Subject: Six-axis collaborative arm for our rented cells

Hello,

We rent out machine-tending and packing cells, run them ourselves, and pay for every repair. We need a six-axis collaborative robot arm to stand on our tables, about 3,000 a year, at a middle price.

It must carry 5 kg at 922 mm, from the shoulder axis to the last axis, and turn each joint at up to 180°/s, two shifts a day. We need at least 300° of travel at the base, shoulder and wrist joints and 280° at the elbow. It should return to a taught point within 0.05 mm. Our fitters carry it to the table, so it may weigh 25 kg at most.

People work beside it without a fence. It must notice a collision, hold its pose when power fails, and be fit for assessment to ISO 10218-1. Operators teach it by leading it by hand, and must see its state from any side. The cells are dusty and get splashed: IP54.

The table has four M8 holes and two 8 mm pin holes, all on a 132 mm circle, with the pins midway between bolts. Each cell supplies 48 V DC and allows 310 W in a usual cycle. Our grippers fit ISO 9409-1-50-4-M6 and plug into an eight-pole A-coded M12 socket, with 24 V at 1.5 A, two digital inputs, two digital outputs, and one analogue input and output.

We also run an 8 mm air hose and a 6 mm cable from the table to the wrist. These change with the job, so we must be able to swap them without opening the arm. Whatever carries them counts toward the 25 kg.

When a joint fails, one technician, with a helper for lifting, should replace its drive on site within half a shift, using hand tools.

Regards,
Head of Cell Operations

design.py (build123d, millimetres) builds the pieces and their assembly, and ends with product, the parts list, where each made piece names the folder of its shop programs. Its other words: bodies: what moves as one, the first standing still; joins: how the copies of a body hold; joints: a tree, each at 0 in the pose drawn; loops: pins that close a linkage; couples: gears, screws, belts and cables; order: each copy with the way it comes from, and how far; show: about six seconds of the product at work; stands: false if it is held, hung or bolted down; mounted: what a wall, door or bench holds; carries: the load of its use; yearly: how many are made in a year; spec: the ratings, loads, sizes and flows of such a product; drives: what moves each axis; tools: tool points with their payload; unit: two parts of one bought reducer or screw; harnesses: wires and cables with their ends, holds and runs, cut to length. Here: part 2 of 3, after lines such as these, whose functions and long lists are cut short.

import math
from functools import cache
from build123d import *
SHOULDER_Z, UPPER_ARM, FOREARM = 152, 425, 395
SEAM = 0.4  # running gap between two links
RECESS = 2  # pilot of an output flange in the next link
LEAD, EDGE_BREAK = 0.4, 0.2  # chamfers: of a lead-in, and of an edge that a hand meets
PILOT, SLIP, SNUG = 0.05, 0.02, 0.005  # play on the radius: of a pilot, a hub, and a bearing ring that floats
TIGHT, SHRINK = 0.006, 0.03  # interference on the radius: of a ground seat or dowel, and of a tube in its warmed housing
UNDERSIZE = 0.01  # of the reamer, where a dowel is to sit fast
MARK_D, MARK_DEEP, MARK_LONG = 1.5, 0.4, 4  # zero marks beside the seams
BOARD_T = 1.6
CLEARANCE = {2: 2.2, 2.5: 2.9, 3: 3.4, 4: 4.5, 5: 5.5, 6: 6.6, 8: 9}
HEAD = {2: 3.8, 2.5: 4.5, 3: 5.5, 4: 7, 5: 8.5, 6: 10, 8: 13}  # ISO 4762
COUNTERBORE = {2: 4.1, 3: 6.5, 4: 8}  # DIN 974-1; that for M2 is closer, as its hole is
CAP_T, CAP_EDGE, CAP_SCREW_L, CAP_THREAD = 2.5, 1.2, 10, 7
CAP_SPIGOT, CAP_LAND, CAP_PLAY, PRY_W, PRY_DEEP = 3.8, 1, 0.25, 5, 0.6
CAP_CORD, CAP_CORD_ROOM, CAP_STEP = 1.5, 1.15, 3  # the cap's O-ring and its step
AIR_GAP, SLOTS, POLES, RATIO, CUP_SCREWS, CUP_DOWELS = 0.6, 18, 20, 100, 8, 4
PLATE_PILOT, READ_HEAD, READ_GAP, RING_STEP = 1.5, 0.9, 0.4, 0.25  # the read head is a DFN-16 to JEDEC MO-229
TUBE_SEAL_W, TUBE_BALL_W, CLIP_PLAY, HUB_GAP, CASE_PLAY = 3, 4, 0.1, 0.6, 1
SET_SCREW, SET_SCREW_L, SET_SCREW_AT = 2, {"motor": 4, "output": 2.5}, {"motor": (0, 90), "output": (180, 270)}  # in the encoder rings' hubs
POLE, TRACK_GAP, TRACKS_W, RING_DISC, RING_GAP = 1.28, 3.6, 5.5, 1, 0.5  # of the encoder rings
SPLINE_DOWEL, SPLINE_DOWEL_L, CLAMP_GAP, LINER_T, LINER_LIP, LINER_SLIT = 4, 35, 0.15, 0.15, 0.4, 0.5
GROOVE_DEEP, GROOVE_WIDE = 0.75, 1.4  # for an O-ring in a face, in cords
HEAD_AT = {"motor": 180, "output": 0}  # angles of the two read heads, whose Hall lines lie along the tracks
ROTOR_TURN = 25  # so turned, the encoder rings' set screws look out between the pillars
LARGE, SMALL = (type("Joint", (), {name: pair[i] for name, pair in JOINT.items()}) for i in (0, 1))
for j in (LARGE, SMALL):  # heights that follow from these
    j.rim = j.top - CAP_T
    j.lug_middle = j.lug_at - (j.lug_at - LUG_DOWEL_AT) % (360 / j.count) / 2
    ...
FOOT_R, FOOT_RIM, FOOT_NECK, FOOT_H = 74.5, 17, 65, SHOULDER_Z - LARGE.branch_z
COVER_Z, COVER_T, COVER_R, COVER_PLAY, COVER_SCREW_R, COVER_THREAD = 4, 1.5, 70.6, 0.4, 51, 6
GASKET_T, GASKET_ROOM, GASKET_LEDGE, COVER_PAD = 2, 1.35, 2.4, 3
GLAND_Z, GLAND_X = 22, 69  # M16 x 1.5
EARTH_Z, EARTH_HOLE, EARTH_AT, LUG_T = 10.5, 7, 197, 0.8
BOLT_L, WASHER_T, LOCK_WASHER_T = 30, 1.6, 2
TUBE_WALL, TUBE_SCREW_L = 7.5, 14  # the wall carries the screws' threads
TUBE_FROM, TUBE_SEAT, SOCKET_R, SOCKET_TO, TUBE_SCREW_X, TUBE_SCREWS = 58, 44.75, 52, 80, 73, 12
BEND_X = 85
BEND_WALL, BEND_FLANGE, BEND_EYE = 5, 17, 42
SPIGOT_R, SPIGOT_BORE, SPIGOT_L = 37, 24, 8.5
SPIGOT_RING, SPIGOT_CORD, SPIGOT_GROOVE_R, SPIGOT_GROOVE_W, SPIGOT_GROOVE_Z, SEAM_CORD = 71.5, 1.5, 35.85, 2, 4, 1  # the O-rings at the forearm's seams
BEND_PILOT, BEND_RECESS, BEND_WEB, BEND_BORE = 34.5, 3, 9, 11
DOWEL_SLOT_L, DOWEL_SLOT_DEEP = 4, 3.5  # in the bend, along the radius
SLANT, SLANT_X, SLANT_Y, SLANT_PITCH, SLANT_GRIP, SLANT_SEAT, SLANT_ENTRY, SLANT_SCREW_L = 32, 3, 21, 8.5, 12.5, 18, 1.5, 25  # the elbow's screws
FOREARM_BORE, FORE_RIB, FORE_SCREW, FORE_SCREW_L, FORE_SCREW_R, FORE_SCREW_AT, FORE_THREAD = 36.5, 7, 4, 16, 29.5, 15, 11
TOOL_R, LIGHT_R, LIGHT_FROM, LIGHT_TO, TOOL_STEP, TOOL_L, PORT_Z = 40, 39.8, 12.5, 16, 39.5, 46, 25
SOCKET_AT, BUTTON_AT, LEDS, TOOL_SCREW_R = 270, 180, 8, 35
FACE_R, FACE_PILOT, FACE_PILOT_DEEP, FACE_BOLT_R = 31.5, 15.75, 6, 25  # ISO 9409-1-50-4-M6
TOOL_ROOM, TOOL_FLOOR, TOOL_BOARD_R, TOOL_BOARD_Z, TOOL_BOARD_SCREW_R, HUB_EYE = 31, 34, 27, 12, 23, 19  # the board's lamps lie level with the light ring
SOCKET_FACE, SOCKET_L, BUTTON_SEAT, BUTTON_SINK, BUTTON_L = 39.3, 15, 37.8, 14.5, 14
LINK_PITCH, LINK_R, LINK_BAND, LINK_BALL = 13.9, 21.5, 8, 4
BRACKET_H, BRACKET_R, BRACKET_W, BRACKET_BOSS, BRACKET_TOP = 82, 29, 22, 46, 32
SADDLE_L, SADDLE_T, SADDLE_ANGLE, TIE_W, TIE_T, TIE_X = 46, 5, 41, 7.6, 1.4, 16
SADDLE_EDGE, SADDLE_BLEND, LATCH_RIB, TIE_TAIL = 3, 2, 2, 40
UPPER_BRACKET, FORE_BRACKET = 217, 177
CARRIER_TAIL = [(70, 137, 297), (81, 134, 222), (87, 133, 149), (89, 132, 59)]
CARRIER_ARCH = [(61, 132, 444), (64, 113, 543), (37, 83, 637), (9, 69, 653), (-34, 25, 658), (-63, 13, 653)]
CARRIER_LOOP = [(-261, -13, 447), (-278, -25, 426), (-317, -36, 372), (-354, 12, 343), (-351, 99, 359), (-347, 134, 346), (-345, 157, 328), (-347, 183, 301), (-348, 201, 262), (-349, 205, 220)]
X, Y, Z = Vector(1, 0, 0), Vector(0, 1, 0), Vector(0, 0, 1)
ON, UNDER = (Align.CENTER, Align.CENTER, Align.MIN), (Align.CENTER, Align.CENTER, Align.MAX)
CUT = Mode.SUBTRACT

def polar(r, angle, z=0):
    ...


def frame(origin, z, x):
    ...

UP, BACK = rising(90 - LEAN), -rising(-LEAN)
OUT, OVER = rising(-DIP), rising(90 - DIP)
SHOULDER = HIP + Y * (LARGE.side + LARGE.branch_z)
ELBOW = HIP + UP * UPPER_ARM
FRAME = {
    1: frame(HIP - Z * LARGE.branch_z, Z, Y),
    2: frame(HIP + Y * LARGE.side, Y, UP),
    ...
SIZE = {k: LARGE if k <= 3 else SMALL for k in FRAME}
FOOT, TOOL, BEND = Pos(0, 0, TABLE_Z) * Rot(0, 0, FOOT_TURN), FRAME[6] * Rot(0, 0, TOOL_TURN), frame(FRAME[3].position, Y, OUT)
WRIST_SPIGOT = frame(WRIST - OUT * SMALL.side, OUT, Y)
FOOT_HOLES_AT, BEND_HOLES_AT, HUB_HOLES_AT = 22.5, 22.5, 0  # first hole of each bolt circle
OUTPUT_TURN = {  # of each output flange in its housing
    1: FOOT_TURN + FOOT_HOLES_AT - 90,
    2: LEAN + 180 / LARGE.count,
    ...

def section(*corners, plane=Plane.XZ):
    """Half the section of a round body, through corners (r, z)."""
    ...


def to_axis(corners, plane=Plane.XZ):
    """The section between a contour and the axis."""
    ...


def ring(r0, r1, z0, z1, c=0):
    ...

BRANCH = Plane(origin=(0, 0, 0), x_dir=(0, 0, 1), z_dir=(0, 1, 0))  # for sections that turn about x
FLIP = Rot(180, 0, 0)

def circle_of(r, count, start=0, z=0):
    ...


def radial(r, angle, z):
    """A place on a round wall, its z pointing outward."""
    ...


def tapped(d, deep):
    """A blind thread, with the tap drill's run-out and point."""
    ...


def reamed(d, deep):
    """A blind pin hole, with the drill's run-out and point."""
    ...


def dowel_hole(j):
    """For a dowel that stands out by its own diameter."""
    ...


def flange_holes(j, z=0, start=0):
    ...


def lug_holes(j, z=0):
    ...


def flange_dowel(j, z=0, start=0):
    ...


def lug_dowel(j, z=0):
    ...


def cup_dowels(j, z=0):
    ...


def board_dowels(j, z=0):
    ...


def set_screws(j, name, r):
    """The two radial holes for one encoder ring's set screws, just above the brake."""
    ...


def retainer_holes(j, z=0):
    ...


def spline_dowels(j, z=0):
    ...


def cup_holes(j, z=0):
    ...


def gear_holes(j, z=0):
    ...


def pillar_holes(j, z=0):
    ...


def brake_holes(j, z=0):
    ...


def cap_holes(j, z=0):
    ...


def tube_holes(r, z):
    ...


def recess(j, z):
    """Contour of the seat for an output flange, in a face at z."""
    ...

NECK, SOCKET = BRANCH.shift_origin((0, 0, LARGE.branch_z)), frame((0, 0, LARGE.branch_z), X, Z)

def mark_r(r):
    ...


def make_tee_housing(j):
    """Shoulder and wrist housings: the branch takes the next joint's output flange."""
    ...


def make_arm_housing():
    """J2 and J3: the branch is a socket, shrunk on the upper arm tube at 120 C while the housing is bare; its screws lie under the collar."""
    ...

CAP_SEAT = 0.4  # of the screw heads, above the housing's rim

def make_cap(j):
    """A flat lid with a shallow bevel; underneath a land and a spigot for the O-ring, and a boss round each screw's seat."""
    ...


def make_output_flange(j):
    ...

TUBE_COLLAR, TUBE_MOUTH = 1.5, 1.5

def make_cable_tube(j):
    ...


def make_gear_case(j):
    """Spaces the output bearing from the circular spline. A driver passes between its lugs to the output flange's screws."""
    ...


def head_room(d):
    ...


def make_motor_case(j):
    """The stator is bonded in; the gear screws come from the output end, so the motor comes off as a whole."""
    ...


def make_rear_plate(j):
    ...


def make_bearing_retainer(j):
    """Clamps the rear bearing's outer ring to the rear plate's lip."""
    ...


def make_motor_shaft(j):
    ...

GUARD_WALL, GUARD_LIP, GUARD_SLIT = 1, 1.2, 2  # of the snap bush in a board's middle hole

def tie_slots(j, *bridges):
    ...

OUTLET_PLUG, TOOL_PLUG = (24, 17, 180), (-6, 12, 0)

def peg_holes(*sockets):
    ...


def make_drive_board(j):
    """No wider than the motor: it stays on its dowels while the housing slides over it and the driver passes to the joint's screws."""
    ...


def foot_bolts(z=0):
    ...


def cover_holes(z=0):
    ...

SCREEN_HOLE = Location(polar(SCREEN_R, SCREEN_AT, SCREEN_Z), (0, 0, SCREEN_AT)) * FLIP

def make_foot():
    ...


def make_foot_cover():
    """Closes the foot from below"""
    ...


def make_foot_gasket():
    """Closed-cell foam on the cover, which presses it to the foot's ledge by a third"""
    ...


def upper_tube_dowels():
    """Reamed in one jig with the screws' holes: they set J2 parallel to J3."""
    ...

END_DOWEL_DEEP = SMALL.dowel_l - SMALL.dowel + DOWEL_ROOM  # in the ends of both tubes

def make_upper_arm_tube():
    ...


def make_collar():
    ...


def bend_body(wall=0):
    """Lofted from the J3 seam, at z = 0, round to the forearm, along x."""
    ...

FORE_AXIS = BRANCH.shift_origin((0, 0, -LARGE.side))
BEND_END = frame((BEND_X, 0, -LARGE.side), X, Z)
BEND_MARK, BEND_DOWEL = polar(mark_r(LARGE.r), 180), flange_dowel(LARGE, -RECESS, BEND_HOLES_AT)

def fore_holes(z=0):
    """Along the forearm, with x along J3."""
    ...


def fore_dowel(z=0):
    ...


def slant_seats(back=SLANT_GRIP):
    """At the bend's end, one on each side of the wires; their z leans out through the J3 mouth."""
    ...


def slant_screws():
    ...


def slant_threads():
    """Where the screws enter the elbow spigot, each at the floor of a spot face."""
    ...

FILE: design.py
def bend_room(prints=1):
    """The core, running out of both ends by prints"""
    end, web = BEND_X + prints, BEND_X - BEND_RECESS - BEND_WEB
    with BuildPart() as room:
        add(bend_body(BEND_WALL))
        split(bisect_by=Plane.XY.offset(-BEND_FLANGE), keep=Keep.BOTTOM)
        split(bisect_by=Plane.YZ.offset(web), keep=Keep.BOTTOM)
        with Locations(*[BEND_END * seat for seat in slant_seats(0)]):
            Cylinder(SLANT_SEAT / 2 - 0.5, SLANT_GRIP + 1.5, align=ON, mode=CUT)
        revolve(to_axis([(0.01, prints + 3), (BEND_EYE, prints), (BEND_EYE, -BEND_FLANGE - 5)]))
        revolve(to_axis([(0.01, end + 3), (BEND_BORE, end), (BEND_BORE, web - 3)], FORE_AXIS), Axis(FORE_AXIS.origin, X))
    return room.part


def make_elbow_bend():
    """The forearm's spigot is drawn into its recess by slanted screws, which a straight driver reaches through the J3 mouth; the seam stays plain."""
    seat = [(BEND_PILOT + LEAD, BEND_X), (BEND_PILOT, BEND_X - LEAD), (BEND_PILOT, BEND_X - BEND_RECESS)]
    with BuildPart() as bend:
        add(bend_body())
        add(bend_room(), mode=CUT)
        revolve(to_axis(recess(LARGE, 0)), mode=CUT)
        revolve(to_axis(seat, FORE_AXIS), Axis(FORE_AXIS.origin, X), mode=CUT)
        for hole, places in ((tapped(LARGE.screw, LARGE.tap_deep), flange_holes(LARGE, -RECESS, BEND_HOLES_AT)), (dowel_hole(LARGE), [BEND_DOWEL])):
            with Locations(*places):
                add(hole, mode=CUT)
        with BuildSketch(Plane(BEND_END * fore_dowel(-BEND_RECESS))):  # the pilot centres the forearm; the dowel only clocks it
            SlotOverall(DOWEL_SLOT_L, SMALL.dowel + 2 * SLIP)
        extrude(amount=-DOWEL_SLOT_DEEP, mode=CUT)
        with Locations(*[BEND_END * place for place in slant_seats()]):
            Cylinder(SLANT_SEAT / 2, SLANT_GRIP, align=ON, mode=CUT)
        with Locations(*[BEND_END * place for place in slant_screws()]):
            Cylinder(CLEARANCE[FORE_SCREW] / 2, SLANT_SCREW_L, align=UNDER, mode=CUT)
        with Locations(BEND_MARK):
            Cylinder(MARK_D / 2, MARK_LONG, align=UNDER, mode=CUT)
    return bend.part


FORE_TUBE_L = FOREARM - SMALL.side - BEND_X - SEAM
FORE_FLOORS = SPIGOT_L - SEAM / 2, FORE_TUBE_L + SEAM / 2 - SPIGOT_L  # on which the two spigots bear


def forearm_profile():
    """An extruded tube with six ribs for screws, one of them widened for the dowels"""
    with BuildSketch() as profile:
        Circle(SMALL.r + FORE_RIB)
        Circle(FOREARM_BORE, mode=CUT)
        with Locations(*fore_holes(), fore_dowel(), Rot(0, 0, FORE_SCREW_AT / 2) * fore_dowel()):
            SlotCenterPoint((FORE_RIB / 2, 0), (0, 0), FORE_RIB)
        Circle(SMALL.r, mode=Mode.INTERSECT)
    return profile.sketch


def make_forearm_tube():
    (near, far), end = FORE_FLOORS, FORE_TUBE_L
    thread, pin_hole = tapped(FORE_SCREW, FORE_THREAD), reamed(SMALL.dowel, END_DOWEL_DEEP)
    with BuildPart() as tube:
        extrude(forearm_profile(), amount=end)
        chamfer([face.outer_wire().edge() for face in tube.faces().filter_by(Axis.Z)], EDGE_BREAK)
        revolve(to_axis([(SPIGOT_R + LEAD, 0), (SPIGOT_R, LEAD), (SPIGOT_R, near)]), mode=CUT)
        revolve(to_axis([(SPIGOT_R + LEAD, end), (SPIGOT_R, end - LEAD), (SPIGOT_R, far)]), mode=CUT)
        with Locations(*[hole * FLIP for hole in fore_holes(near)], *fore_holes(far)):
            add(thread, mode=CUT)
        with Locations(fore_dowel(near) * FLIP, fore_dowel(far)):
            add(pin_hole, mode=CUT)
    return tube.part


SPIGOT_SEAT, SPIGOT_SCREW_L, SPIGOT_DOWEL_L = RECESS - FORE_SCREW - 0.3, 16, 16
ELBOW_DOWEL_L, SEAM_ROOM = 18, GROOVE_DEEP * SEAM_CORD


def spigot_body(bore):
    """Contour of what lies in the forearm tube, up to the step for the seam's O-ring; the seam is at z = 0."""
    return [(bore, -SPIGOT_L, LEAD), (SPIGOT_R - PILOT, -SPIGOT_L, LEAD), (SPIGOT_R - PILOT, -SEAM_ROOM), (SMALL.flange_r - PILOT, -SEAM_ROOM)]


def spigot_groove(z):
    return ring(SPIGOT_GROOVE_R, SPIGOT_R, z - SPIGOT_GROOVE_W / 2, z + SPIGOT_GROOVE_W / 2)


def wrist_spigot_section():
    return [(SPIGOT_BORE, RECESS, LEAD), *spigot_body(SPIGOT_BORE), (SMALL.flange_r - PILOT, RECESS, LEAD)]


def elbow_spigot_section():
    pilot = BEND_PILOT - SLIP
    corners = [(BEND_BORE, BEND_RECESS, LEAD), *spigot_body(BEND_BORE), (SMALL.flange_r - PILOT, -SEAM / 2), (pilot, -SEAM / 2), (pilot, BEND_RECESS, LEAD)]
    return [(r, -z, *c) for r, z, *c in corners]


def make_elbow_spigot():
    """Bolted into the forearm tube on the bench; the bend's four screws then draw it home"""
    with BuildPart() as spigot:
        revolve(section(*elbow_spigot_section()))
        revolve(spigot_groove(SPIGOT_GROOVE_Z), mode=CUT)
        with Locations(*fore_holes(-SPIGOT_SEAT)):
            Hole(CLEARANCE[FORE_SCREW] / 2)
            Cylinder(COUNTERBORE[FORE_SCREW] / 2, SPIGOT_L, align=UNDER, mode=CUT)
        with Locations(fore_dowel()):
            Hole((SMALL.dowel - UNDERSIZE) / 2)
        with Locations(*slant_threads()):
            Hole(FORE_SCREW / 2)
            Cylinder(CLEARANCE[FORE_SCREW] / 2, SPIGOT_L, align=ON, mode=CUT)
    return spigot.part


def spigot_holes(z=-SPIGOT_L):
    return [hole * FLIP for hole in flange_holes(SMALL, z, 180 / SMALL.count)]


def make_wrist_spigot():
    """Bolted into the forearm tube. A long driver reaches the first wrist housing's screws through the tube, between its ribs"""
    with BuildPart() as spigot:
        revolve(section(*wrist_spigot_section()))
        revolve(spigot_groove(-SPIGOT_GROOVE_Z), mode=CUT)
        with Locations(*spigot_holes()):
            Hole(CLEARANCE[SMALL.screw] / 2)
        with Locations(*fore_holes(SPIGOT_SEAT)):
            Hole(CLEARANCE[FORE_SCREW] / 2)
            Cylinder(COUNTERBORE[FORE_SCREW] / 2, SPIGOT_L, align=ON, mode=CUT)
        with Locations(fore_dowel()):
            Hole((SMALL.dowel - UNDERSIZE) / 2)
    return spigot.part


# ---- Tool end
LIGHT_BORE, HUB_PILOT, HUB_THREAD, WINDOW_W = 37.6, 1.5, 6, 10
LAND_W, LAND_ROOT, RELIEF_R, RELIEF_DEEP = 5, 2.5, TOOL_BOARD_R + 0.8, 1  # under the tool board
TOOL_SCREW_SEAT = TOOL_STEP - 3.5
HUB_MARK, HUB_DOWEL = polar(mark_r(SMALL.r), 0), flange_dowel(SMALL, -RECESS, HUB_HOLES_AT)  # the mark lies opposite the button


def tool_holes(z):
    return circle_of(TOOL_SCREW_R, LEDS, 180 / LEDS, z)


def tool_board_holes(z=0):
    return circle_of(TOOL_BOARD_SCREW_R, 4, 180 / LEDS, z)


def hub_section():
    low = -LIGHT_TO - HUB_PILOT
    outside = [(TOOL_ROOM - PILOT, low, LEAD), (TOOL_ROOM - PILOT, -LIGHT_TO), (LIGHT_BORE - 0.15, -LIGHT_TO, 0.3), (LIGHT_BORE - 0.15, -LIGHT_FROM), (SMALL.r, -LIGHT_FROM), (SMALL.r, 0, 0.3)]
    inside = [(TOOL_BOARD_R + 1, low, LEAD), (TOOL_BOARD_R + 1, -TOOL_BOARD_Z), (HUB_EYE, -TOOL_BOARD_Z), (HUB_EYE, -RECESS), *recess(SMALL, 0)[::-1]]
    return outside + inside[::-1]


def board_relief():
    """The tool board rests on four lands round its screws; its tracks and vias stand clear of the hub."""
    with BuildSketch(Plane.XY.offset(-TOOL_BOARD_Z)) as relief:
        Circle(RELIEF_R)
        with Locations(*tool_board_holes()):
            SlotCenterPoint((LAND_W, 0), (0, 0), LAND_W, mode=CUT)
        fillet([v for v in relief.vertices() if abs(Vector(v).length - RELIEF_R) < 0.01 and abs(v.Y) > 0.001], LAND_ROOT)
    return relief.sketch


def make_tool_hub():
    """The band above the light ring: on J6's output, it carries the tool board, whose lamps shine out through its windows."""
    with BuildPart() as hub:
        revolve(section(*hub_section()))
        extrude(board_relief(), amount=RELIEF_DEEP, mode=CUT)
        with Locations(*circle_of(TOOL_SCREW_R, LEDS, 0, -LIGHT_FROM)):
            Box(20, WINDOW_W, 10, align=UNDER, mode=CUT)
        for thread, holes in ((tapped(SMALL.screw, SMALL.tap_deep), flange_holes(SMALL, -RECESS, HUB_HOLES_AT)), (tapped(3, HUB_THREAD), [hole * FLIP for hole in tool_holes(-LIGHT_TO)])):
            with Locations(*holes):
                add(thread, mode=CUT)
        with Locations(*tool_board_holes()):
            Hole(1.25)
        pin_hole = dowel_hole(SMALL)
        with Locations(HUB_DOWEL):
            add(pin_hole, mode=CUT)
        with Locations(HUB_MARK):
            Cylinder(MARK_D / 2, MARK_LONG, align=UNDER, mode=CUT)
    return hub.part


LIGHT_PLAY, LIGHT_CORD, CORD, CORD_ROOM, CORD_STEP = 0.15, 75, 1, 0.8, 1.3


def make_light_ring():
    """Bonded to the hub; its step presses an O-ring on the tool body."""
    low, step, wide = LIGHT_PLAY - LIGHT_TO, CORD_ROOM - LIGHT_TO, LIGHT_CORD / 2 + CORD_STEP
    with BuildPart() as light:
        revolve(section(
            (LIGHT_BORE + 0.05, step), (wide, step), (wide + 0.02, low), (LIGHT_R, low),
            (LIGHT_R - 0.05, 1.5 - LIGHT_TO), (SMALL.r + 0.1, -LIGHT_FROM), (LIGHT_BORE, -LIGHT_FROM)))
    return light.part


def tool_body_section():
    outside = [(FACE_R - 0.01, -TOOL_L, 0.5), (FACE_R - 0.01, -TOOL_STEP), (TOOL_R, -TOOL_STEP, 0.6), (TOOL_R, -LIGHT_TO, 0.2)]
    room = [(TOOL_ROOM, -LIGHT_TO, LEAD), (TOOL_ROOM, -TOOL_FLOOR), (0, -TOOL_FLOOR)]
    pilot = [(FACE_PILOT, -TOOL_L, 0.5), (FACE_PILOT, FACE_PILOT_DEEP - TOOL_L), (0, FACE_PILOT_DEEP - TOOL_L)]
    return outside + room + pilot[::-1]


FACE_THREAD, FACE_PIN = 7, 6
FACE_HOLES = [hole * FLIP for hole in circle_of(FACE_BOLT_R, 4, 45, -TOOL_L)]
FACE_PIN_HOLE = Pos(polar(FACE_BOLT_R, SOCKET_AT, -TOOL_L)) * FLIP


def make_tool_body():
    with BuildPart() as body:
        revolve(section(*tool_body_section()))
        thread, pin_hole = tapped(6, FACE_THREAD), reamed(FACE_PIN, FACE_PIN)
        with Locations(*FACE_HOLES):
            add(thread, mode=CUT)
        with Locations(FACE_PIN_HOLE):
            add(pin_hole, mode=CUT)
        with Locations(*tool_holes(-TOOL_SCREW_SEAT)):
            Hole(CLEARANCE[3] / 2)
            Cylinder(COUNTERBORE[3] / 2, 10, align=UNDER, mode=CUT)
        with Locations(radial(TOOL_R, SOCKET_AT, -PORT_Z)):  # M14 x 1
            Cylinder(7, 12, align=UNDER, mode=CUT)
        with Locations(radial(BUTTON_SEAT, BUTTON_AT, -PORT_Z)):  # M12 x 0.75
            Cylinder(6, 10, align=UNDER, mode=CUT)
            Cylinder(BUTTON_SINK / 2, 5, align=ON, mode=CUT)
    return body.part


TOOL_TIE = Location((14, 0), 90)  # where the service loop ends
TOOL_BOARD_HOLES = circle_of(TOOL_BOARD_SCREW_R, 4, -180 / LEDS)  # it hangs face down


def make_tool_board():
    slots = [tie_slots(SMALL, TOOL_TIE), peg_holes((TOOL_PLUG, 2))]
    with BuildPart() as board:
        with BuildSketch():
            Circle(TOOL_BOARD_R)
            Circle(SMALL.tube_bore + GUARD_WALL, mode=CUT)
            add(slots, mode=CUT)
            with Locations(*TOOL_BOARD_HOLES):
                Circle(1.35, mode=CUT)
        extrude(amount=BOARD_T)
    return board.part


# ---- Bought parts of a joint
def roller_vee(j, way, play):
    z, r = j.flange_top + j.cross_w / 2, j.roller_r
    return [(r + way * 0.5, z + j.roller + way * 0.5 + play), (r - j.roller - play, z), (r + way * 0.5, z - j.roller - way * 0.5 - play)]


def gear_faces(j):
    """(z, the way into the groove) of the three faces round the grease room."""
    return [(j.cup_z - 0.5, -1), (j.spline_z, 1), (j.floor_z, -1)]


def gear_groove(j, z, way):
    r, half = (j.gear_ring + j.gear_cord) / 2, GROOVE_WIDE * j.gear_cord / 2
    return ring(r - half, r + half, z, z + way * GROOVE_DEEP * j.gear_cord)


def make_cross_outer(j):
    """The outer ring, with the set of rollers drawn as one ring."""
    z0, z1 = j.flange_top + 0.5, j.cup_z - 0.5
    with BuildPart() as outer:
        revolve(section((j.roller_r + 0.5, z0), (j.cross_r - SNUG, z0, LEAD), (j.cross_r - SNUG, z1, LEAD), (j.roller_r + 0.5, z1), *roller_vee(j, 1, 0)))
        revolve(ring(j.roller_r, j.cross_seal_r, z0, z0 + j.cross_seal_w), mode=CUT)
        revolve(gear_groove(j, *gear_faces(j)[0]), mode=CUT)
        with Locations(*gear_holes(j, j.gear_seat)):
            Hole(CLEARANCE[j.screw] / 2)
            Cylinder(head_room(j.screw) / 2, j.cross_w, align=UNDER, mode=CUT)
    return outer.part


def make_cross_inner(j):
    with BuildPart() as inner:
        revolve(section((j.roller_r - 0.5, j.flange_top), (j.pilot_r, j.flange_top, LEAD), (j.pilot_r, j.cup_z, LEAD), (j.roller_r - 0.5, j.cup_z), *roller_vee(j, -1, 0.06)))
        with Locations(*cup_holes(j)):
            Hole(CLEARANCE[j.cup_screw] / 2)
        with Locations(*cup_dowels(j)):
            Hole((j.cup_dowel + j.pin_oversize) / 2)
    return inner.part


def make_flexspline(j):
    """The gear's fine teeth are drawn as smooth faces."""
    r, z, wall = j.cup_r, j.cup_z, 0.4
    with BuildPart() as cup:
        revolve(section(
            (j.pilot_r, z), (j.cup_boss, z), (j.cup_boss, z + 1), (r - 0.3, z + 1, 1.2), (r - 0.3, j.spline_z - 1), (r, j.spline_z), (r, j.floor_z - 0.5),
            (r - 0.3 - wall, j.floor_z - 0.5), (r - 0.3 - wall, z + 1 + wall, 1), (j.cup_boss, z + 1 + wall), (j.cup_boss, z + j.cup_boss_t), (j.pilot_r, z + j.cup_boss_t)))
        with Locations(*cup_holes(j)):
            Hole(CLEARANCE[j.cup_screw] / 2)
        with Locations(*cup_dowels(j)):
            Hole((j.cup_dowel + j.pin_oversize) / 2)
    return cup.part


def make_circular_spline(j):
    with BuildPart() as spline:
        revolve(ring(j.cup_r + 0.15, j.spline_r - SNUG, j.spline_z, j.floor_z, LEAD))
        with Locations(*gear_holes(j)):
            Hole(CLEARANCE[j.screw] / 2, j.top)
        for face in gear_faces(j)[1:]:
            revolve(gear_groove(j, *face), mode=CUT)
        if j.spline_dowels:
            with Locations(*spline_dowels(j)):
                Hole(SPLINE_DOWEL / 2, j.top)
    return spline.part


def flatted_bore(r, flat):
    with BuildSketch() as bore:
        Circle(r)
        split(bisect_by=Plane.YZ.offset(r - flat), keep=Keep.BOTTOM)
    return bore.sketch


def make_wave_generator(j):
    """The cam with its thin ball bearing; the oval, a few tenths, isn't drawn."""
    r, top, ball = j.cup_r - 0.8, j.floor_z - 0.5, 0.07 * j.cup_r
    with BuildPart() as cam:
        revolve(ring(1, r, j.spline_z, top, 0.3))
        revolve(ring(r - 2.3 * ball, r - 0.7 * ball, j.spline_z + 1, top), mode=CUT)
        with Locations(*circle_of(r - 1.5 * ball, 23, 0, j.spline_z + 1)):
            Cylinder(ball, 2.5 * ball, align=ON)
        extrude(flatted_bore(j.cam_r, j.flat), amount=j.top, mode=CUT)
    return cam.part


def make_circlip(j):
    """Holds the wave generator against its shoulder; its gap lies over the shaft's flat."""
    with BuildPart() as clip:
        revolve(ring(j.clip_r, j.clip_r + j.clip_w, j.spline_z - j.clip_t, j.spline_z))
        with Locations((j.clip_r, 0, j.spline_z)):
            Box(j.clip_r, j.clip_w, 3 * j.clip_t, mode=CUT)
    return clip.part


def make_snap_ring(j):
    """Holds the rear bearing's inner ring against the shaft's shoulder."""
    with BuildPart() as snap:
        revolve(ring(j.snap_r, j.snap_r + j.snap_w, j.snap_z, j.snap_z + j.snap_t))
        with Locations((j.snap_r, 0, j.snap_z)):
            Box(j.snap_r, j.snap_w, 3 * j.snap_t, mode=CUT)
    return snap.part


def slot_plan(j, z):
    deep = 0.55 * (j.stator_r - j.stator_bore)
    with BuildSketch(Plane.XY.offset(z)) as slots:
        with PolarLocations(j.stator_bore + 1 + deep / 2, SLOTS):
            Rectangle(deep, 0.2 * j.stator_bore)
    return slots.sketch


def make_stator(j):
    with BuildPart() as stack:
        revolve(ring(j.stator_bore, j.stator_r, j.stack_z, j.stack_z + j.stack, 0.3))
        extrude(slot_plan(j, j.stack_z), amount=j.stack, mode=CUT)
    return stack.part


def make_windings(j):
    with BuildPart() as copper:
        for z in (j.stack_z - j.end_turns, j.stack_z + j.stack):
            revolve(ring(j.stator_bore + 0.4, j.stator_r - j.stator_rim - 0.5, z, z + j.end_turns))
        extrude(slot_plan(j, j.stack_z), amount=j.stack)
    return copper.part


def make_rotor(j):
    with BuildPart() as rotor:
        revolve(ring(j.rotor_bore, j.stator_bore - AIR_GAP, j.stack_z, j.stack_z + j.stack, 0.3))
        with PolarLocations(j.stator_bore - AIR_GAP, POLES):  # gaps between the magnets
            Box(3, 0.8, 2 * j.top, mode=CUT)
    return rotor.part


def make_ball_ring(bore, outside, wide, outer):
    """The outer ring is drawn with its shields and its row of balls, which runs in the inner ring's groove."""
    far, near, middle, ball = outside if outer else bore, bore + (outside - bore) / 3 + 0.1 * outer, wide / 2, (outside - bore) / 7
    with BuildPart() as race:
        revolve(section((far, 0, 0.2), (far, wide, 0.2), (near, wide, 0.3), (near, middle + ball), (near - ball, middle), (near, middle - ball), (near, 0, 0.3)))
    return race.part


def make_lip_seal(shaft, bore, wide):
    """Rim and lip stand a little into bore and shaft; the open side is up."""
    deep = bore - shaft
    with BuildPart() as seal:
        revolve(section(*[(shaft + a * deep, b * wide) for a, b in ((1.04, 0), (1.04, 1), (0.7, 1), (0.7, 0.3), (0.5, 0.3), (0.35, 0.85), (-0.04, 0.7), (-0.04, 0.6), (0.3, 0))]))
    return seal.part


WASHER_SET = 0.15


def make_wave_washer(j):
    """Drawn a little higher than its seat, so that it presses; free, it is twice as high."""
    wave = (j.washer_h - j.washer_t) / 2 + WASHER_SET
    rims = [Edge.make_spline([polar(r, a, wave - WASHER_SET + polar(wave, 3 * a).X) for a in range(0, 360, 10)], periodic=True) for r in (j.washer_bore, j.ball_r - 0.2)]
    with BuildPart() as washer:
        extrude(Face.make_surface_from_curves(*rims), amount=j.washer_t, dir=Z)
    return washer.part


def make_wire_guard(j):
    """An open snap bush in a board's middle hole: the wires bend over its round lip, away from the slit."""
    bore, seat, top = j.tube_bore, j.tube_bore + GUARD_WALL, BOARD_T + GUARD_LIP
    with BuildPart() as guard:
        revolve(section((bore, -1, 0.3), (seat - 0.2, -1), (seat + 0.3, -0.2), (seat + 0.3, 0), (seat, 0), (seat, BOARD_T), (seat + GUARD_LIP, BOARD_T), (seat + GUARD_LIP, top, 0.4), (bore, top)))
        fillet(guard.edges().group_by(Axis.Z)[-1].sort_by(SortBy.RADIUS)[0], 1.5)
        with PolarLocations(bore, 1, 250):
            Box(bore + GUARD_LIP, GUARD_SLIT, 3 * top, mode=CUT)
    return guard.part


def make_tube_liner(j):
    """A PTFE sleeve in the cable tube, in which the wires turn. It curls over its slit, which is narrower than any wire, to go in; its flared ends then spring out at both mouths."""
    r, end, flare, top = j.tube_bore + SLIP, -RECESS - TUBE_COLLAR, TUBE_MOUTH - SLIP, j.ring_top - 0.2
    outside = [(r + flare, end), (r, end + flare), (r, top), (r + LINER_LIP, top + LINER_LIP)]
    with BuildPart() as liner:
        revolve(section(*outside, *[(r - LINER_T, z) for r, z in outside[::-1]]))
        with Locations((r, 0, end)):
            Box(r, LINER_SLIT, j.top, align=ON, mode=CUT)
    return liner.part


BRAKE_FLANGE, BRAKE_DISC, BRAKE_ARMATURE, BRAKE_GAP = 1, 2, 1.5, 0.1

def make_brake_body(j):
    """Friction flange, three sleeves, and the magnet with its coil, springs and armature, drawn released."""
    bore, armature = j.hub_r + 0.75, j.plate_top + BRAKE_FLANGE + BRAKE_DISC + 2 * BRAKE_GAP
    with BuildPart() as brake:
        revolve(ring(bore, j.brake_r, j.plate_top, j.plate_top + BRAKE_FLANGE))
        revolve(ring(bore, j.brake_r, armature, armature + BRAKE_ARMATURE, 0.3))
        revolve(ring(bore, j.brake_r, armature + BRAKE_ARMATURE, j.brake_top, 0.3))
        with Locations(*brake_holes(j, j.plate_top)):
            Cylinder(j.pin * 0.9, 5, align=ON)
        with Locations(*brake_holes(j, j.brake_top - j.pin)):
            Cylinder(j.pin / 2 + 0.1, 2 * j.brake_l, mode=CUT)
            Cylinder(head_room(j.pin) / 2, j.pin, align=ON, mode=CUT)
    return brake.part


def make_brake_disc(j):
    """The hub sits on the shaft's flat, and the disc floats on it; drawn as one"""
    z = j.plate_top + BRAKE_FLANGE + BRAKE_GAP
    with BuildPart() as disc:
        revolve(ring(1, j.hub_r, j.plate_top + HUB_GAP, j.hub_top))
        revolve(ring(1, j.brake_screw_r - j.pin - 0.5, z, z + BRAKE_DISC))
        extrude(flatted_bore(j.shaft_end + SLIP, j.flat), amount=j.top, mode=CUT)
    return disc.part


def ring_thread_end(j, name):
    return j.ring_bore[name] + SET_SCREW_L[name] + 1


def make_motor_encoder_ring(j):
    """Slides on against the brake hub; of its two set screws one bears on the shaft's flat. The output ring's are reached through its two plain holes."""
    bore, inner = j.ring_bore["motor"], j.motor_ring - TRACKS_W
    with BuildPart() as track:
        revolve(section((bore, j.hub_top, 0.3), (j.hub_r, j.hub_top), (j.hub_r, j.web_z), (j.motor_ring, j.web_z), (j.motor_ring, j.ring_top),
                        (inner, j.ring_top), (inner, j.shaft_top), (bore, j.shaft_top)))
        with Locations(*set_screws(j, "motor", bore - 1)):
            Cylinder(SET_SCREW / 2, j.motor_ring, align=ON, mode=CUT)
        with Locations(*set_screws(j, "motor", ring_thread_end(j, "motor")), *set_screws(j, "output", bore - 1)):
            Cylinder(CLEARANCE[SET_SCREW] / 2, j.motor_ring, align=ON, mode=CUT)
    return track.part


def make_output_encoder_ring(j):
    """Slides on against the cable tube's step; its hub, with two set screws, dips into the motor shaft. The motor ring lifts it off."""
    bore, hub, disc = j.ring_bore["output"], j.tube_ball_r - 0.15, j.ring_top - RING_DISC
    with BuildPart() as track:
        revolve(section((bore, j.web_z), (hub, j.web_z, 0.3), (hub, disc), (j.output_ring, disc), (j.output_ring, j.ring_top), (bore, j.ring_top)))
        with Locations(*set_screws(j, "output", bore - 1)):
            Cylinder(SET_SCREW / 2, j.output_ring, align=ON, mode=CUT)
    return track.part


def make_read_head():
    with BuildPart() as head:
        Box(5, 5, READ_HEAD, align=UNDER)
    return head.part


def cord_bore(j):
    return round(2 * j.cap_spigot - 0.4)


def make_o_ring(bore, cord):
    with BuildPart() as seal:
        Torus((bore + cord) / 2, cord / 2)
    return seal.part


PILLAR_BORE = 6


def make_pillar(j):
    with BuildPart() as pillar:
        with BuildSketch():
            RegularPolygon(j.pin / 2 + 1.25, 6, major_radius=False, rotation=30)
        extrude(amount=j.pillar_l)
        Cylinder(j.pin / 2, j.pillar_stud, align=UNDER)
        with Locations((0, 0, j.pillar_l)):
            Cylinder(j.pin / 2, PILLAR_BORE, align=UNDER, mode=CUT)
    return pillar.part


# ---- Screws and fittings
@cache
def make_screw(standard, d, length):
    key = {"ISO4762": {2: 1.5, 2.5: 2, 3: 2.5, 4: 3, 5: 4, 6: 5, 8: 6}, "ISO4026": {2: 0.9}, "ISO7380": {2.5: 1.5, 3: 2}, "ISO10642": {5: 3}}[standard][d]
    head = {
        "ISO4762": [(HEAD[d] / 2, d, 0.08 * d), (HEAD[d] / 2, 0), (d / 2, 0)],
        "ISO7380": [(0.4 * d, 0.55 * d), (0.7 * d, 0.38 * d), (0.94 * d, 0.08 * d), (0.94 * d, 0), (d / 2, 0)],
        "ISO4026": [(d / 2, 0, 0.08 * d)],
        "ISO10642": [(1.12 * d, 0), (d / 2, -0.62 * d)],
    }[standard]
    with BuildPart() as screw:
        revolve(to_axis([*head, (d / 2, -length, 0.12 * d)]))
        with BuildSketch(Plane.XY.offset(head[0][1])):
            RegularPolygon(key / 2, 6, major_radius=False)
        extrude(amount=-0.6 * key, mode=CUT)
    return screw.part


def make_dowel(d, length):
    """ISO 8734, m6."""
    with BuildPart() as pin:
        revolve(to_axis([(d / 2 + TIGHT, 0, 0.1 * d), (d / 2 + TIGHT, length, 0.1 * d)]))
    return pin.part


def make_washer(bore, outside, thick):
    """Also a lock washer, pressed flat and without its slit"""
    with BuildPart() as washer:
        revolve(ring(bore / 2, outside / 2, 0, thick))
    return washer.part


BASE_CABLE, GLAND_L, GLAND_THREAD = 9, 22, 8


def make_gland():
    with BuildPart() as gland:
        revolve(to_axis([(8, -GLAND_THREAD), (8, 15), (9.3, 15), (9.3, 18), (6.5, GLAND_L)]))
        for z, high in ((0, 5), (8, 7)):
            with BuildSketch(Plane.XY.offset(z)):
                RegularPolygon(9.5, 6, major_radius=False)
            extrude(amount=high)
        Hole(BASE_CABLE / 2)
    return gland.part


def make_grommet():
    """Round the earth lead, pushed in from inside the foot. Its bell mouth lines the hole up to the outer edge."""
    bore, seat, long = 1.3, EARTH_HOLE / 2 + 0.4, 5.8
    with BuildPart() as grommet:
        revolve(section((bore, -1.5), (4.5, -1.5, 0.4), (4.5, 0), (seat, 0), (seat, long, 0.4), (seat - 0.8, long), (bore, 1.7)))
    return grommet.part


MOUNT_H = 5


def make_tie_mount():
    """A saddle with a tunnel across it, drawn with its bed of glue on the bend's round wall."""
    with BuildPart() as mount:
        Box(8, 8, MOUNT_H, align=ON)
        with Locations((0, 0, MOUNT_H / 2)):
            Box(4, 8, 2, mode=CUT)
        with Locations((0, 0, BEND_BORE)):
            Cylinder(BEND_BORE, 20, rotation=(0, 90, 90), mode=Mode.INTERSECT)
    return mount.part


def make_socket_shell():
    """M12 A-coded socket, IEC 61076-2-101, set flush in an M14 x 1 hole."""
    with BuildPart() as shell:
        revolve(section((7, 0, 0.3), (7, -SOCKET_L, 0.5), (5, -SOCKET_L), (5, -9), (6, -9), (6, 0, 0.3)))
    return shell.part


SOCKET_CONTACTS = [*circle_of(2.75, 7, 26), Location()]


def make_socket_insert():
    with BuildPart() as insert:
        revolve(to_axis([(4.1, -0.8), (4.1, -9), (5, -9), (5, -SOCKET_L)]))
        with Locations(*SOCKET_CONTACTS):
            Cylinder(0.5, 16, mode=CUT)
    return insert.part


def make_button():
    with BuildPart() as button:
        revolve(to_axis([(3.6, 1.7), (3.6, 1), (4.5, 1), (4.5, 1.5), (7, 1.5, 0.5), (7, 0), (6, 0), (6, -10), (5, -10), (5, -BUTTON_L)]))
    return button.part


# ---- Cable carrier
def make_carrier_link():
    """A ball at the origin and a socket one pitch on; a web carries the band, and the dome that runs under the band before it."""
    band, dome, socket = LINK_PITCH + 1.3 - LINK_BAND, LINK_R - 2.1, LINK_BALL + 0.2
    with BuildPart() as link:
        with BuildSketch(Plane.XZ):
            with BuildLine():
                RadiusArc((dome, 0), (math.sqrt(dome**2 - band**2), band), -dome)
                Polyline((math.sqrt(dome**2 - band**2), band), (LINK_R - 0.9, band))
                RadiusArc((LINK_R - 0.9, band), (LINK_R, band + LINK_BAND), -LINK_R)
                Polyline((LINK_R, band + LINK_BAND), (dome + 0.4, band + LINK_BAND), (dome + 0.3, band + 1.2), (dome - 2.8, band + 1.2), (dome - 1.3, 0), (dome, 0))
            make_face()
        revolve()
        with Locations((0, 0, band)):
            Box(2 * dome - 3.6, 2, 3, align=(Align.CENTER, Align.CENTER, Align.CENTER))
        with Locations((0, LINK_R, 0), (0, -LINK_R, 0)):  # slits through which cables are pressed in
            Box(1.4, 12, 3 * LINK_PITCH, mode=CUT)
            Box(15, 12, 2 * band, mode=CUT)
        Sphere(LINK_BALL)
        revolve(to_axis([(2.2, 0), (2.2, 5), (socket + 1.4, 9), (socket + 1.4, LINK_PITCH + 2.6)]))
        with Locations((0, 0, LINK_PITCH)):
            Sphere(socket, mode=CUT)
    return link.part


BRACKET_FOOT = BRACKET_R + 2
BRACKET_RIB = LINK_PITCH / 2 + 1.3 - LINK_BAND - 3


def oblong(z, grow=0):
    with BuildSketch(Plane.XY.offset(z)) as plan:
        SlotOverall(BRACKET_BOSS + grow, BRACKET_W - 0.2 + grow, rotation=90)
    return plan.sketch


def bracket_half(way, reach):
    """Half of the ring round the carrier, which runs along x: with its oblong boss and its share of hinge and latch."""
    half, bore = BRACKET_W / 2, LINK_R + 0.1
    with BuildPart() as jaw:
        Cylinder(BRACKET_R, BRACKET_W, rotation=(0, 90, 0))
        Box(BRACKET_W - 4, 2 * BRACKET_R + 5, 14)
        with Locations(*[(0, side * BRACKET_R, way * 13.5) for side in (1, -1)]), GridLocations(3 * LATCH_RIB, 0, 3, 1):  # pockets between the latch's ribs
            Box(2 * LATCH_RIB, 10, 9, mode=CUT)
        extrude(oblong(0), amount=way * reach)
        revolve(to_axis([(bore, -half), (bore, BRACKET_RIB - 1.5), (bore - 1.8, BRACKET_RIB - 1.5), (bore - 1.8, BRACKET_RIB + 1.5), (bore, BRACKET_RIB + 1.5), (bore, half)], BRANCH), Axis.X, mode=CUT)
        split(bisect_by=Plane.XY, keep=Keep.TOP if way > 0 else Keep.BOTTOM)
    return jaw.part


def make_bracket_lid():
    with BuildPart() as lid:
        add(bracket_half(1, BRACKET_TOP))
        fillet(lid.edges().group_by(Axis.Z)[-1], 1)
        for y, d in ((-17, 3.5), (-10, 4.5), (0, 4.5), (10, 4.5), (17, 3.5)):
            with Locations((0, y, BRACKET_TOP)):
                Hole(d / 2, 7)
    return lid.part


TIE_FLOOR, TIE_WRAP = 1.2, 24  # the tie runs over a floor inside the saddle, for so many degrees each way


def tie_loop(arm_r, lift, x=0):
    """What a tie encloses, grown by lift: the arm, and the saddle's floor on top of it."""
    low, high = arm_r + lift, arm_r + TIE_FLOOR + lift
    land = TIE_WRAP + math.degrees(math.acos(low / high))
    with BuildSketch(Plane.YZ.offset(x)) as loop:
        with BuildLine():
            ThreePointArc(polar(high, 90 - TIE_WRAP), (0, high), polar(high, 90 + TIE_WRAP))
            Line(polar(high, 90 + TIE_WRAP), polar(low, 90 + land))
            ThreePointArc(polar(low, 90 + land), (0, -low), polar(low, 90 - land))
            Line(polar(low, 90 - land), polar(high, 90 - TIE_WRAP))
        make_face()
    return loop.sketch


def make_tie(arm_r):
    with BuildPart() as tie:
        extrude(tie_loop(arm_r, TIE_T), amount=TIE_W / 2, both=True)
        with Locations((0, arm_r + 3, 0)):
            Box(TIE_W + 4, 6, 11)
            Box(TIE_W, TIE_TAIL, TIE_T, align=(Align.CENTER, Align.MIN, Align.CENTER))  # the tail is left on
        extrude(tie_loop(arm_r, 0), amount=TIE_W, both=True, mode=CUT)
    return tie.part


def make_bracket(arm_r):
    """The saddle on an arm that lies along x, with the lower half of the ring."""
    with BuildPart() as bracket:
        with BuildSketch(Plane.YZ):
            Circle(arm_r + SADDLE_T)
            Polygon((0, 0), polar(2 * arm_r, 90 - SADDLE_ANGLE), polar(2 * arm_r, 90 + SADDLE_ANGLE), align=None, mode=Mode.INTERSECT)
        extrude(amount=SADDLE_L / 2, both=True)
        fillet(bracket.edges().filter_by(Axis.X).group_by(Axis.Z)[-1], SADDLE_EDGE)
        extrude(oblong(arm_r * 0.8, 3), amount=BRACKET_H - arm_r * 0.8)
        fillet(bracket.edges(Select.NEW), SADDLE_BLEND)
        split(bisect_by=Plane.XY.offset(BRACKET_H - BRACKET_FOOT), keep=Keep.BOTTOM)
        Cylinder(arm_r, SADDLE_L, rotation=(0, 90, 0), mode=CUT)
        for x in (-TIE_X, TIE_X):
            extrude(tie_loop(arm_r, TIE_T + 0.3, x) - tie_loop(arm_r, 0, x), amount=TIE_W / 2 + 0.3, both=True, mode=CUT)
        jaw = bracket_half(-1, BRACKET_FOOT)
        with Locations((0, 0, BRACKET_H)):
            add(jaw)
    return bracket.part


UPPER_SADDLE = frame(SHOULDER + UP * UPPER_BRACKET, BACK, UP)
FORE_SADDLE = frame(ELBOW + OUT * FORE_BRACKET, OVER, OUT)


def carrier_balls():
    """The middle of every ball from the table to the wrist, and the numbers of the links in the middle of the two brackets."""
    upper, fore = ([(saddle * Pos(i * LINK_PITCH, 0, BRACKET_H)).position for i in (-1.5, -0.5, 0.5, 1.5)] for saddle in (UPPER_SADDLE, FORE_SADDLE))
    through = lambda points, *ends: Edge.make_spline([Vector(point) for point in points], list(ends), scale=False)
    tail = through([upper[0], *CARRIER_TAIL], -UP, -Z)
    arch = through([upper[-1], *CARRIER_ARCH, fore[0]], UP, OUT)
    loop = through([fore[-1], *CARRIER_LOOP], OUT, -Z)
    spans = round(arch.length / LINK_PITCH)
    hanging = lambda curve: [curve.position_at(i * LINK_PITCH / curve.length) for i in range(1, int(curve.length / LINK_PITCH))]
    first = hanging(tail)[::-1] + upper
    second = first + [arch.position_at(i / spans) for i in range(1, spans)] + fore
    return second + hanging(loop), len(first) - 3, len(second) - 3


BALLS, UPPER_LINK, FORE_LINK = carrier_balls()


def link_places():
    places, across = [], Vector(1, -1, 0)
    for ball, next_ball in zip(BALLS, BALLS[1:]):
        along = (next_ball - ball).normalized()
        across = (across - along * across.dot(along)).normalized()
        places.append(frame(ball, along, across))
    return places


# ---- Where the copies lie
def in_housings(j, *places):
    """These places in each joint of one size, on the housing's side."""
    return [FRAME[k] * place for k in FRAME if SIZE[k] is j for place in places or [Location()]]


def on_outputs(j, *places):
    return [FRAME[k] * Rot(0, 0, OUTPUT_TURN[k]) * place for k in FRAME if SIZE[k] is j for place in places or [Location()]]


def on_rotors(j, *places):
    return in_housings(j, *[Rot(0, 0, ROTOR_TURN) * place for place in places or [Location()]])


def gear_rings(j):
    return in_housings(j, *[Pos(0, 0, z + way * GROOVE_DEEP * j.gear_cord / 2) for z, way in gear_faces(j)])


def ring_screws(j, name):
    first, second = set_screws(j, name, j.ring_bore[name] - SNUG + SET_SCREW_L[name])
    return on_rotors(j, first * Pos(0, 0, -j.flat) if name == "motor" else first, second)


def heights(*zs):
    return [Pos(0, 0, z) for z in zs]


def read_heads(j, z=0):
    return [Location(polar(j.track[name], angle, z), (0, 0, angle)) for name, angle in HEAD_AT.items()]


def copies(piece, places):
    return [place * piece for place in places]


def cap_screw(d, length):
    return make_screw("ISO4762", d, length)


UPPER_TUBE, FOREARM_TUBE = FRAME[2] * SOCKET, frame(ELBOW + OUT * (BEND_X + SEAM / 2), OUT, Y)
TOOL_BOARD = TOOL * Pos(0, 0, -TOOL_BOARD_Z) * FLIP
GLAND, EARTH = FOOT * radial(GLAND_X, 0, GLAND_Z), FOOT * radial(FOOT_R - 0.1, EARTH_AT, EARTH_Z)
TIE_MOUNT = BEND * Pos(BEND_X - BEND_RECESS - BEND_WEB / 2, 0, -LARGE.side - BEND_BORE)
GROMMET = FOOT * radial(COVER_R + COVER_PLAY - GASKET_LEDGE - 0.35, 180, EARTH_Z)
TOOL_SOCKET, BUTTON = TOOL * radial(SOCKET_FACE, SOCKET_AT, -PORT_Z), TOOL * radial(BUTTON_SEAT, BUTTON_AT, -PORT_Z)
TUBE_SCREW_TOP = SOCKET_R - 0.4
ELBOW_SPIGOT, SCREEN = BEND * BEND_END, FOOT * SCREEN_HOLE
SEAMS = [ELBOW_SPIGOT, WRIST_SPIGOT * FLIP]  # their z runs into the forearm tube

if __name__ == "__main__":
    L, S = LARGE, SMALL
    assembly = Compound(children=[
        FOOT * make_foot(),  # Foot-1
        FOOT * Pos(0, 0, COVER_Z - COVER_T) * make_foot_cover(),  # Foot cover-1
        FOOT * Pos(0, 0, COVER_Z) * make_foot_gasket(),  # Foot gasket-1
        *copies(make_screw("ISO7380", 3, 6), [FOOT * hole * FLIP for hole in cover_holes(COVER_Z - COVER_T)]),  # Cover screw
        *copies(make_washer(8.4, 15, WASHER_T), [FOOT * hole for hole in foot_bolts(FOOT_RIM)]),  # Foot washer
        *copies(make_washer(8.1, 12.7, LOCK_WASHER_T), [FOOT * hole for hole in foot_bolts(FOOT_RIM + WASHER_T)]),  # Lock washer
        *copies(cap_screw(8, BOLT_L), [FOOT * hole for hole in foot_bolts(FOOT_RIM + WASHER_T + LOCK_WASHER_T)]),  # Foot bolt
        GLAND * make_gland(),  # Cable gland-1
        GROMMET * make_grommet(),  # Grommet-1
        EARTH * Pos(0, 0, LUG_T) * cap_screw(4, 6),  # Earth screw-1
        SCREEN * Pos(0, 0, LUG_T) * cap_screw(3, 6),  # Screen screw-1
        FRAME[1] * make_tee_housing(L),  # Shoulder housing-1
        *copies(make_arm_housing(), [FRAME[2], FRAME[3]]),  # Arm housing
        UPPER_TUBE * make_upper_arm_tube(),  # Upper arm tube-1
        *copies(make_dowel(S.dowel, S.dowel_l), [UPPER_TUBE * hole * Pos(0, 0, S.dowel - S.dowel_l) for hole in upper_tube_dowels()]),  # Tube dowel
        *copies(make_screw("ISO10642", 5, TUBE_SCREW_L), [FRAME[k] * SOCKET * hole for k in (2, 3) for hole in tube_holes(TUBE_SCREW_TOP, TUBE_SCREW_X)]),  # Tube screw
        *copies(make_collar(), [FRAME[k] * SOCKET for k in (2, 3)]),  # Collar
        BEND * make_elbow_bend(),  # Elbow bend-1
        TIE_MOUNT * make_tie_mount(),  # Tie mount-1
        FOREARM_TUBE * make_forearm_tube(),  # Forearm tube-1
        WRIST_SPIGOT * make_wrist_spigot(),  # Wrist spigot-1
        ELBOW_SPIGOT * make_elbow_spigot(),  # Elbow spigot-1
        *copies(make_o_ring(SPIGOT_RING, SPIGOT_CORD), [seam * Pos(0, 0, SPIGOT_GROOVE_Z) for seam in SEAMS]),  # Spigot O-ring
        *copies(make_o_ring(SPIGOT_RING, SEAM_CORD), [seam * Pos(0, 0, SEAM_ROOM / 2) for seam in SEAMS]),  # Seam O-ring
        *copies(cap_screw(FORE_SCREW, SLANT_SCREW_L), [ELBOW_SPIGOT * place for place in slant_screws()]),  # Elbow screw
        *copies(cap_screw(FORE_SCREW, FORE_SCREW_L), [ELBOW_SPIGOT * hole * FLIP for hole in fore_holes(-SPIGOT_SEAT)] + [WRIST_SPIGOT * hole for hole in fore_holes(SPIGOT_SEAT)]),  # Forearm screw
        ELBOW_SPIGOT * fore_dowel(-BEND_RECESS - S.dowel) * make_dowel(S.dowel, ELBOW_DOWEL_L),  # Elbow dowel-1
        WRIST_SPIGOT * fore_dowel(RECESS + S.dowel - SPIGOT_DOWEL_L) * make_dowel(S.dowel, SPIGOT_DOWEL_L),  # Spigot dowel-1
        *copies(cap_screw(S.screw, SPIGOT_SCREW_L), [WRIST_SPIGOT * hole for hole in spigot_holes()]),  # Spigot screw
        *copies(make_tee_housing(S), in_housings(S)),  # Wrist housing
        TOOL * make_tool_hub(),  # Tool hub-1
        TOOL_BOARD * make_tool_board(),  # Tool board-1
        *copies(make_screw("ISO7380", 2.5, 6), [TOOL * hole * FLIP for hole in tool_board_holes(-TOOL_BOARD_Z - BOARD_T)]),  # Tool board screw
        TOOL_BOARD * make_wire_guard(S),  # Tool wire guard-1
        TOOL * make_light_ring(),  # Light ring-1
        TOOL * Pos(0, 0, CORD_ROOM / 2 - LIGHT_TO) * make_o_ring(LIGHT_CORD, CORD),  # Tool O-ring-1
        TOOL * make_tool_body(),  # Tool body-1
        *copies(cap_screw(3, 25), [TOOL * hole * FLIP for hole in tool_holes(-TOOL_SCREW_SEAT)]),  # Tool body screw
        TOOL_SOCKET * make_socket_shell(),  # Tool socket-1
        TOOL_SOCKET * make_socket_insert(),  # Tool socket insert-1
        BUTTON * make_button(),  # Button-1
        *copies(make_output_flange(L), on_outputs(L)),  # Large output flange
        *copies(make_cable_tube(L), on_outputs(L)),  # Large cable tube
        *copies(make_cross_inner(L), on_outputs(L)),  # Large output bearing inner ring
        *copies(make_flexspline(L), on_outputs(L)),  # Large flexspline
        *copies(make_output_encoder_ring(L), on_rotors(L)),  # Large output encoder ring
        *copies(make_screw("ISO4026", SET_SCREW, SET_SCREW_L["output"]), ring_screws(L, "output")),  # Large output ring screw
        *copies(cap_screw(L.cup_screw, L.cup_screw_l), on_outputs(L, *cup_holes(L, L.cup_z + L.cup_boss_t))),  # Large cup screw
        *copies(make_dowel(L.cup_dowel, L.cup_dowel_l), on_outputs(L, *cup_dowels(L, L.cup_z + L.cup_boss_t - L.cup_dowel_l))),  # Large cup dowel
        *copies(make_dowel(L.dowel, L.dowel_l), on_outputs(L, flange_dowel(L, -RECESS - L.dowel))),  # Large flange dowel
        *copies(cap_screw(L.screw, L.flange_screw_l), on_outputs(L, *flange_holes(L, L.flange_top))),  # Large flange screw
        *copies(make_lip_seal(L.flange_r, L.lip_seal_r, L.lip_seal_w), in_housings(L, *heights(SEAM))),  # Large output seal
        *copies(make_cross_outer(L), in_housings(L)),  # Large output bearing outer ring
        *copies(make_lip_seal(L.roller_r - 0.5, L.cross_seal_r, L.cross_seal_w), in_housings(L, *heights(L.flange_top + 0.5))),  # Large output bearing seal
        *copies(make_o_ring(L.gear_ring, L.gear_cord), gear_rings(L)),  # Large gear O-ring
        *copies(make_gear_case(L), in_housings(L)),  # Large gear case
        *copies(make_dowel(L.dowel, L.dowel_l), in_housings(L, lug_dowel(L, L.ledge_z + L.dowel - L.dowel_l))),  # Large housing dowel
        *copies(cap_screw(L.screw, L.housing_screw_l), in_housings(L, *lug_holes(L, L.ledge_z + L.ledge_t))),  # Large housing screw
        *copies(make_circular_spline(L), in_housings(L)),  # Large circular spline
        *copies(make_dowel(SPLINE_DOWEL, SPLINE_DOWEL_L), in_housings(L, *spline_dowels(L, L.cup_z - 0.5))),  # Large spline dowel
        *copies(make_wave_generator(L), on_rotors(L)),  # Large wave generator
        *copies(make_circlip(L), on_rotors(L)),  # Large circlip
        *copies(make_motor_case(L), in_housings(L)),  # Large motor case
        *copies(cap_screw(L.screw, L.gear_screw_l), in_housings(L, *[hole * FLIP for hole in gear_holes(L, L.gear_seat)])),  # Large gear screw
        *copies(make_lip_seal(L.journal, L.seal_r, L.seal_w), in_housings(L, Pos(0, 0, L.floor_z + L.seal_w) * FLIP)),  # Large shaft seal
        *copies(make_lip_seal(L.tube_r, L.tube_seal_r, TUBE_SEAL_W), in_housings(L, Pos(0, 0, L.nose_z + TUBE_SEAL_W) * FLIP)),  # Large tube seal
        *copies(make_stator(L), in_housings(L)),  # Large stator
        *copies(make_windings(L), in_housings(L)),  # Large windings
        *copies(make_motor_shaft(L), on_rotors(L)),  # Large motor shaft
        *copies(make_rotor(L), in_housings(L)),  # Large rotor
        *copies(make_ball_ring(L.journal, L.ball_r, L.ball_w, outer=False), in_housings(L, *heights(L.front_z, L.rear_z))),  # Large motor bearing inner ring
        *copies(make_ball_ring(L.journal, L.ball_r, L.ball_w, outer=True), in_housings(L, *heights(L.front_z, L.rear_z))),  # Large motor bearing outer ring
        *copies(make_wave_washer(L), in_housings(L, *heights(L.washer_z))),  # Large wave washer
        *copies(make_bearing_retainer(L), in_housings(L, *heights(L.retainer_z))),  # Large bearing retainer
        *copies(cap_screw(L.retainer_screw, L.retainer_screw_l), in_housings(L, *retainer_holes(L, L.retainer_z + L.retainer_screw_l))),  # Large retainer screw
        *copies(make_snap_ring(L), on_rotors(L)),  # Large snap ring
        *copies(make_ball_ring(L.tube_r, L.tube_ball_r, TUBE_BALL_W, outer=False), in_housings(L, *heights(L.tube_ball_z))),  # Large tube bearing inner ring
        *copies(make_ball_ring(L.tube_r, L.tube_ball_r, TUBE_BALL_W, outer=True), in_housings(L, *heights(L.tube_ball_z))),  # Large tube bearing outer ring
        *copies(make_rear_plate(L), in_housings(L)),  # Large rear plate
        *copies(make_dowel(L.board_dowel, L.board_dowel_l), in_housings(L, *board_dowels(L, L.plate_z))),  # Large board dowel
        *copies(make_pillar(L), in_housings(L, *pillar_holes(L, L.plate_top))),  # Large pillar
        *copies(make_brake_body(L), in_housings(L)),  # Large brake
        *copies(make_brake_disc(L), on_rotors(L)),  # Large brake disc
        *copies(cap_screw(L.pin, L.brake_screw_l), in_housings(L, *brake_holes(L, L.brake_top - L.pin))),  # Large brake screw
        *copies(make_motor_encoder_ring(L), on_rotors(L)),  # Large motor encoder ring
        *copies(make_screw("ISO4026", SET_SCREW, SET_SCREW_L["motor"]), ring_screws(L, "motor")),  # Large motor ring screw
        *copies(make_drive_board(L), in_housings(L, *heights(L.board_z))),  # Large drive board
        *copies(make_read_head(), in_housings(L, *read_heads(L, L.head_z))),  # Large encoder read head
        *copies(make_wire_guard(L), in_housings(L, *heights(L.board_z))),  # Large wire guard
        *copies(make_screw("ISO7380", L.pin, 6), in_housings(L, *pillar_holes(L, L.board_z + BOARD_T))),  # Large board screw
        *copies(make_o_ring(cord_bore(L), CAP_CORD), in_housings(L, *heights(L.rim - (CAP_LAND + CAP_STEP) / 2))),  # Large cap O-ring
        *copies(make_cap(L), in_housings(L, *heights(L.rim))),  # Large cap
        *copies(make_screw("ISO7380", L.cap_screw, CAP_SCREW_L), in_housings(L, *cap_holes(L, L.rim + CAP_SEAT))),  # Large cap screw
        *copies(make_output_flange(S), on_outputs(S)),  # Small output flange
        *copies(make_cable_tube(S), on_outputs(S)),  # Small cable tube
        *copies(make_tube_liner(S), on_outputs(S)),  # Small tube liner
        *copies(make_cross_inner(S), on_outputs(S)),  # Small output bearing inner ring
        *copies(make_flexspline(S), on_outputs(S)),  # Small flexspline
        *copies(make_output_encoder_ring(S), on_rotors(S)),  # Small output encoder ring
        *copies(make_screw("ISO4026", SET_SCREW, SET_SCREW_L["output"]), ring_screws(S, "output")),  # Small output ring screw
        *copies(cap_screw(S.cup_screw, S.cup_screw_l), on_outputs(S, *cup_holes(S, S.cup_z + S.cup_boss_t))),  # Small cup screw
        *copies(make_dowel(S.cup_dowel + S.pin_oversize, S.cup_dowel_l), on_outputs(S, *cup_dowels(S, S.cup_z + S.cup_boss_t - S.cup_dowel_l))),  # Small cup dowel
        *copies(make_dowel(S.dowel, S.dowel_l), on_outputs(S, flange_dowel(S, -RECESS - S.dowel))),  # Small flange dowel
        *copies(cap_screw(S.screw, S.flange_screw_l), on_outputs(S, *flange_holes(S, S.flange_top))),  # Small flange screw
        *copies(make_lip_seal(S.flange_r, S.lip_seal_r, S.lip_seal_w), in_housings(S, *heights(SEAM))),  # Small output seal
        *copies(make_cross_outer(S), in_housings(S)),  # Small output bearing outer ring
        *copies(make_lip_seal(S.roller_r - 0.5, S.cross_seal_r, S.cross_seal_w), in_housings(S, *heights(S.flange_top + 0.5))),  # Small output bearing seal
        *copies(make_o_ring(S.gear_ring, S.gear_cord), gear_rings(S)),  # Small gear O-ring
        *copies(make_gear_case(S), in_housings(S)),  # Small gear case
        *copies(make_dowel(S.dowel, S.dowel_l), in_housings(S, lug_dowel(S, S.ledge_z + S.dowel - S.dowel_l))),  # Small housing dowel
        *copies(cap_screw(S.screw, S.housing_screw_l), in_housings(S, *lug_holes(S, S.ledge_z + S.ledge_t))),  # Small housing screw
        *copies(make_circular_spline(S), in_housings(S)),  # Small circular spline
        *copies(make_wave_generator(S), on_rotors(S)),  # Small wave generator
        *copies(make_circlip(S), on_rotors(S)),  # Small circlip
        *copies(make_motor_case(S), in_housings(S)),  # Small motor case
        *copies(cap_screw(S.screw, S.gear_screw_l), in_housings(S, *[hole * FLIP for hole in gear_holes(S, S.gear_seat)])),  # Small gear screw
        *copies(make_lip_seal(S.journal, S.seal_r, S.seal_w), in_housings(S, Pos(0, 0, S.floor_z + S.seal_w) * FLIP)),  # Small shaft seal
        *copies(make_lip_seal(S.tube_r, S.tube_seal_r, TUBE_SEAL_W), in_housings(S, Pos(0, 0, S.nose_z + TUBE_SEAL_W) * FLIP)),  # Small tube seal
        *copies(make_stator(S), in_housings(S)),  # Small stator
        *copies(make_windings(S), in_housings(S)),  # Small windings
        *copies(make_motor_shaft(S), on_rotors(S)),  # Small motor shaft
        *copies(make_rotor(S), in_housings(S)),  # Small rotor
        *copies(make_ball_ring(S.journal, S.ball_r, S.ball_w, outer=False), in_housings(S, *heights(S.front_z, S.rear_z))),  # Small motor bearing inner ring
        *copies(make_ball_ring(S.journal, S.ball_r, S.ball_w, outer=True), in_housings(S, *heights(S.front_z, S.rear_z))),  # Small motor bearing outer ring
        *copies(make_wave_washer(S), in_housings(S, *heights(S.washer_z))),  # Small wave washer
        *copies(make_bearing_retainer(S), in_housings(S, *heights(S.retainer_z))),  # Small bearing retainer
        *copies(cap_screw(S.retainer_screw, S.retainer_screw_l), in_housings(S, *retainer_holes(S, S.retainer_z + S.retainer_screw_l))),  # Small retainer screw
        *copies(make_snap_ring(S), on_rotors(S)),  # Small snap ring
        *copies(make_ball_ring(S.tube_r, S.tube_ball_r, TUBE_BALL_W, outer=False), in_housings(S, *heights(S.tube_ball_z))),  # Small tube bearing inner ring
        *copies(make_ball_ring(S.tube_r, S.tube_ball_r, TUBE_BALL_W, outer=True), in_housings(S, *heights(S.tube_ball_z))),  # Small tube bearing outer ring
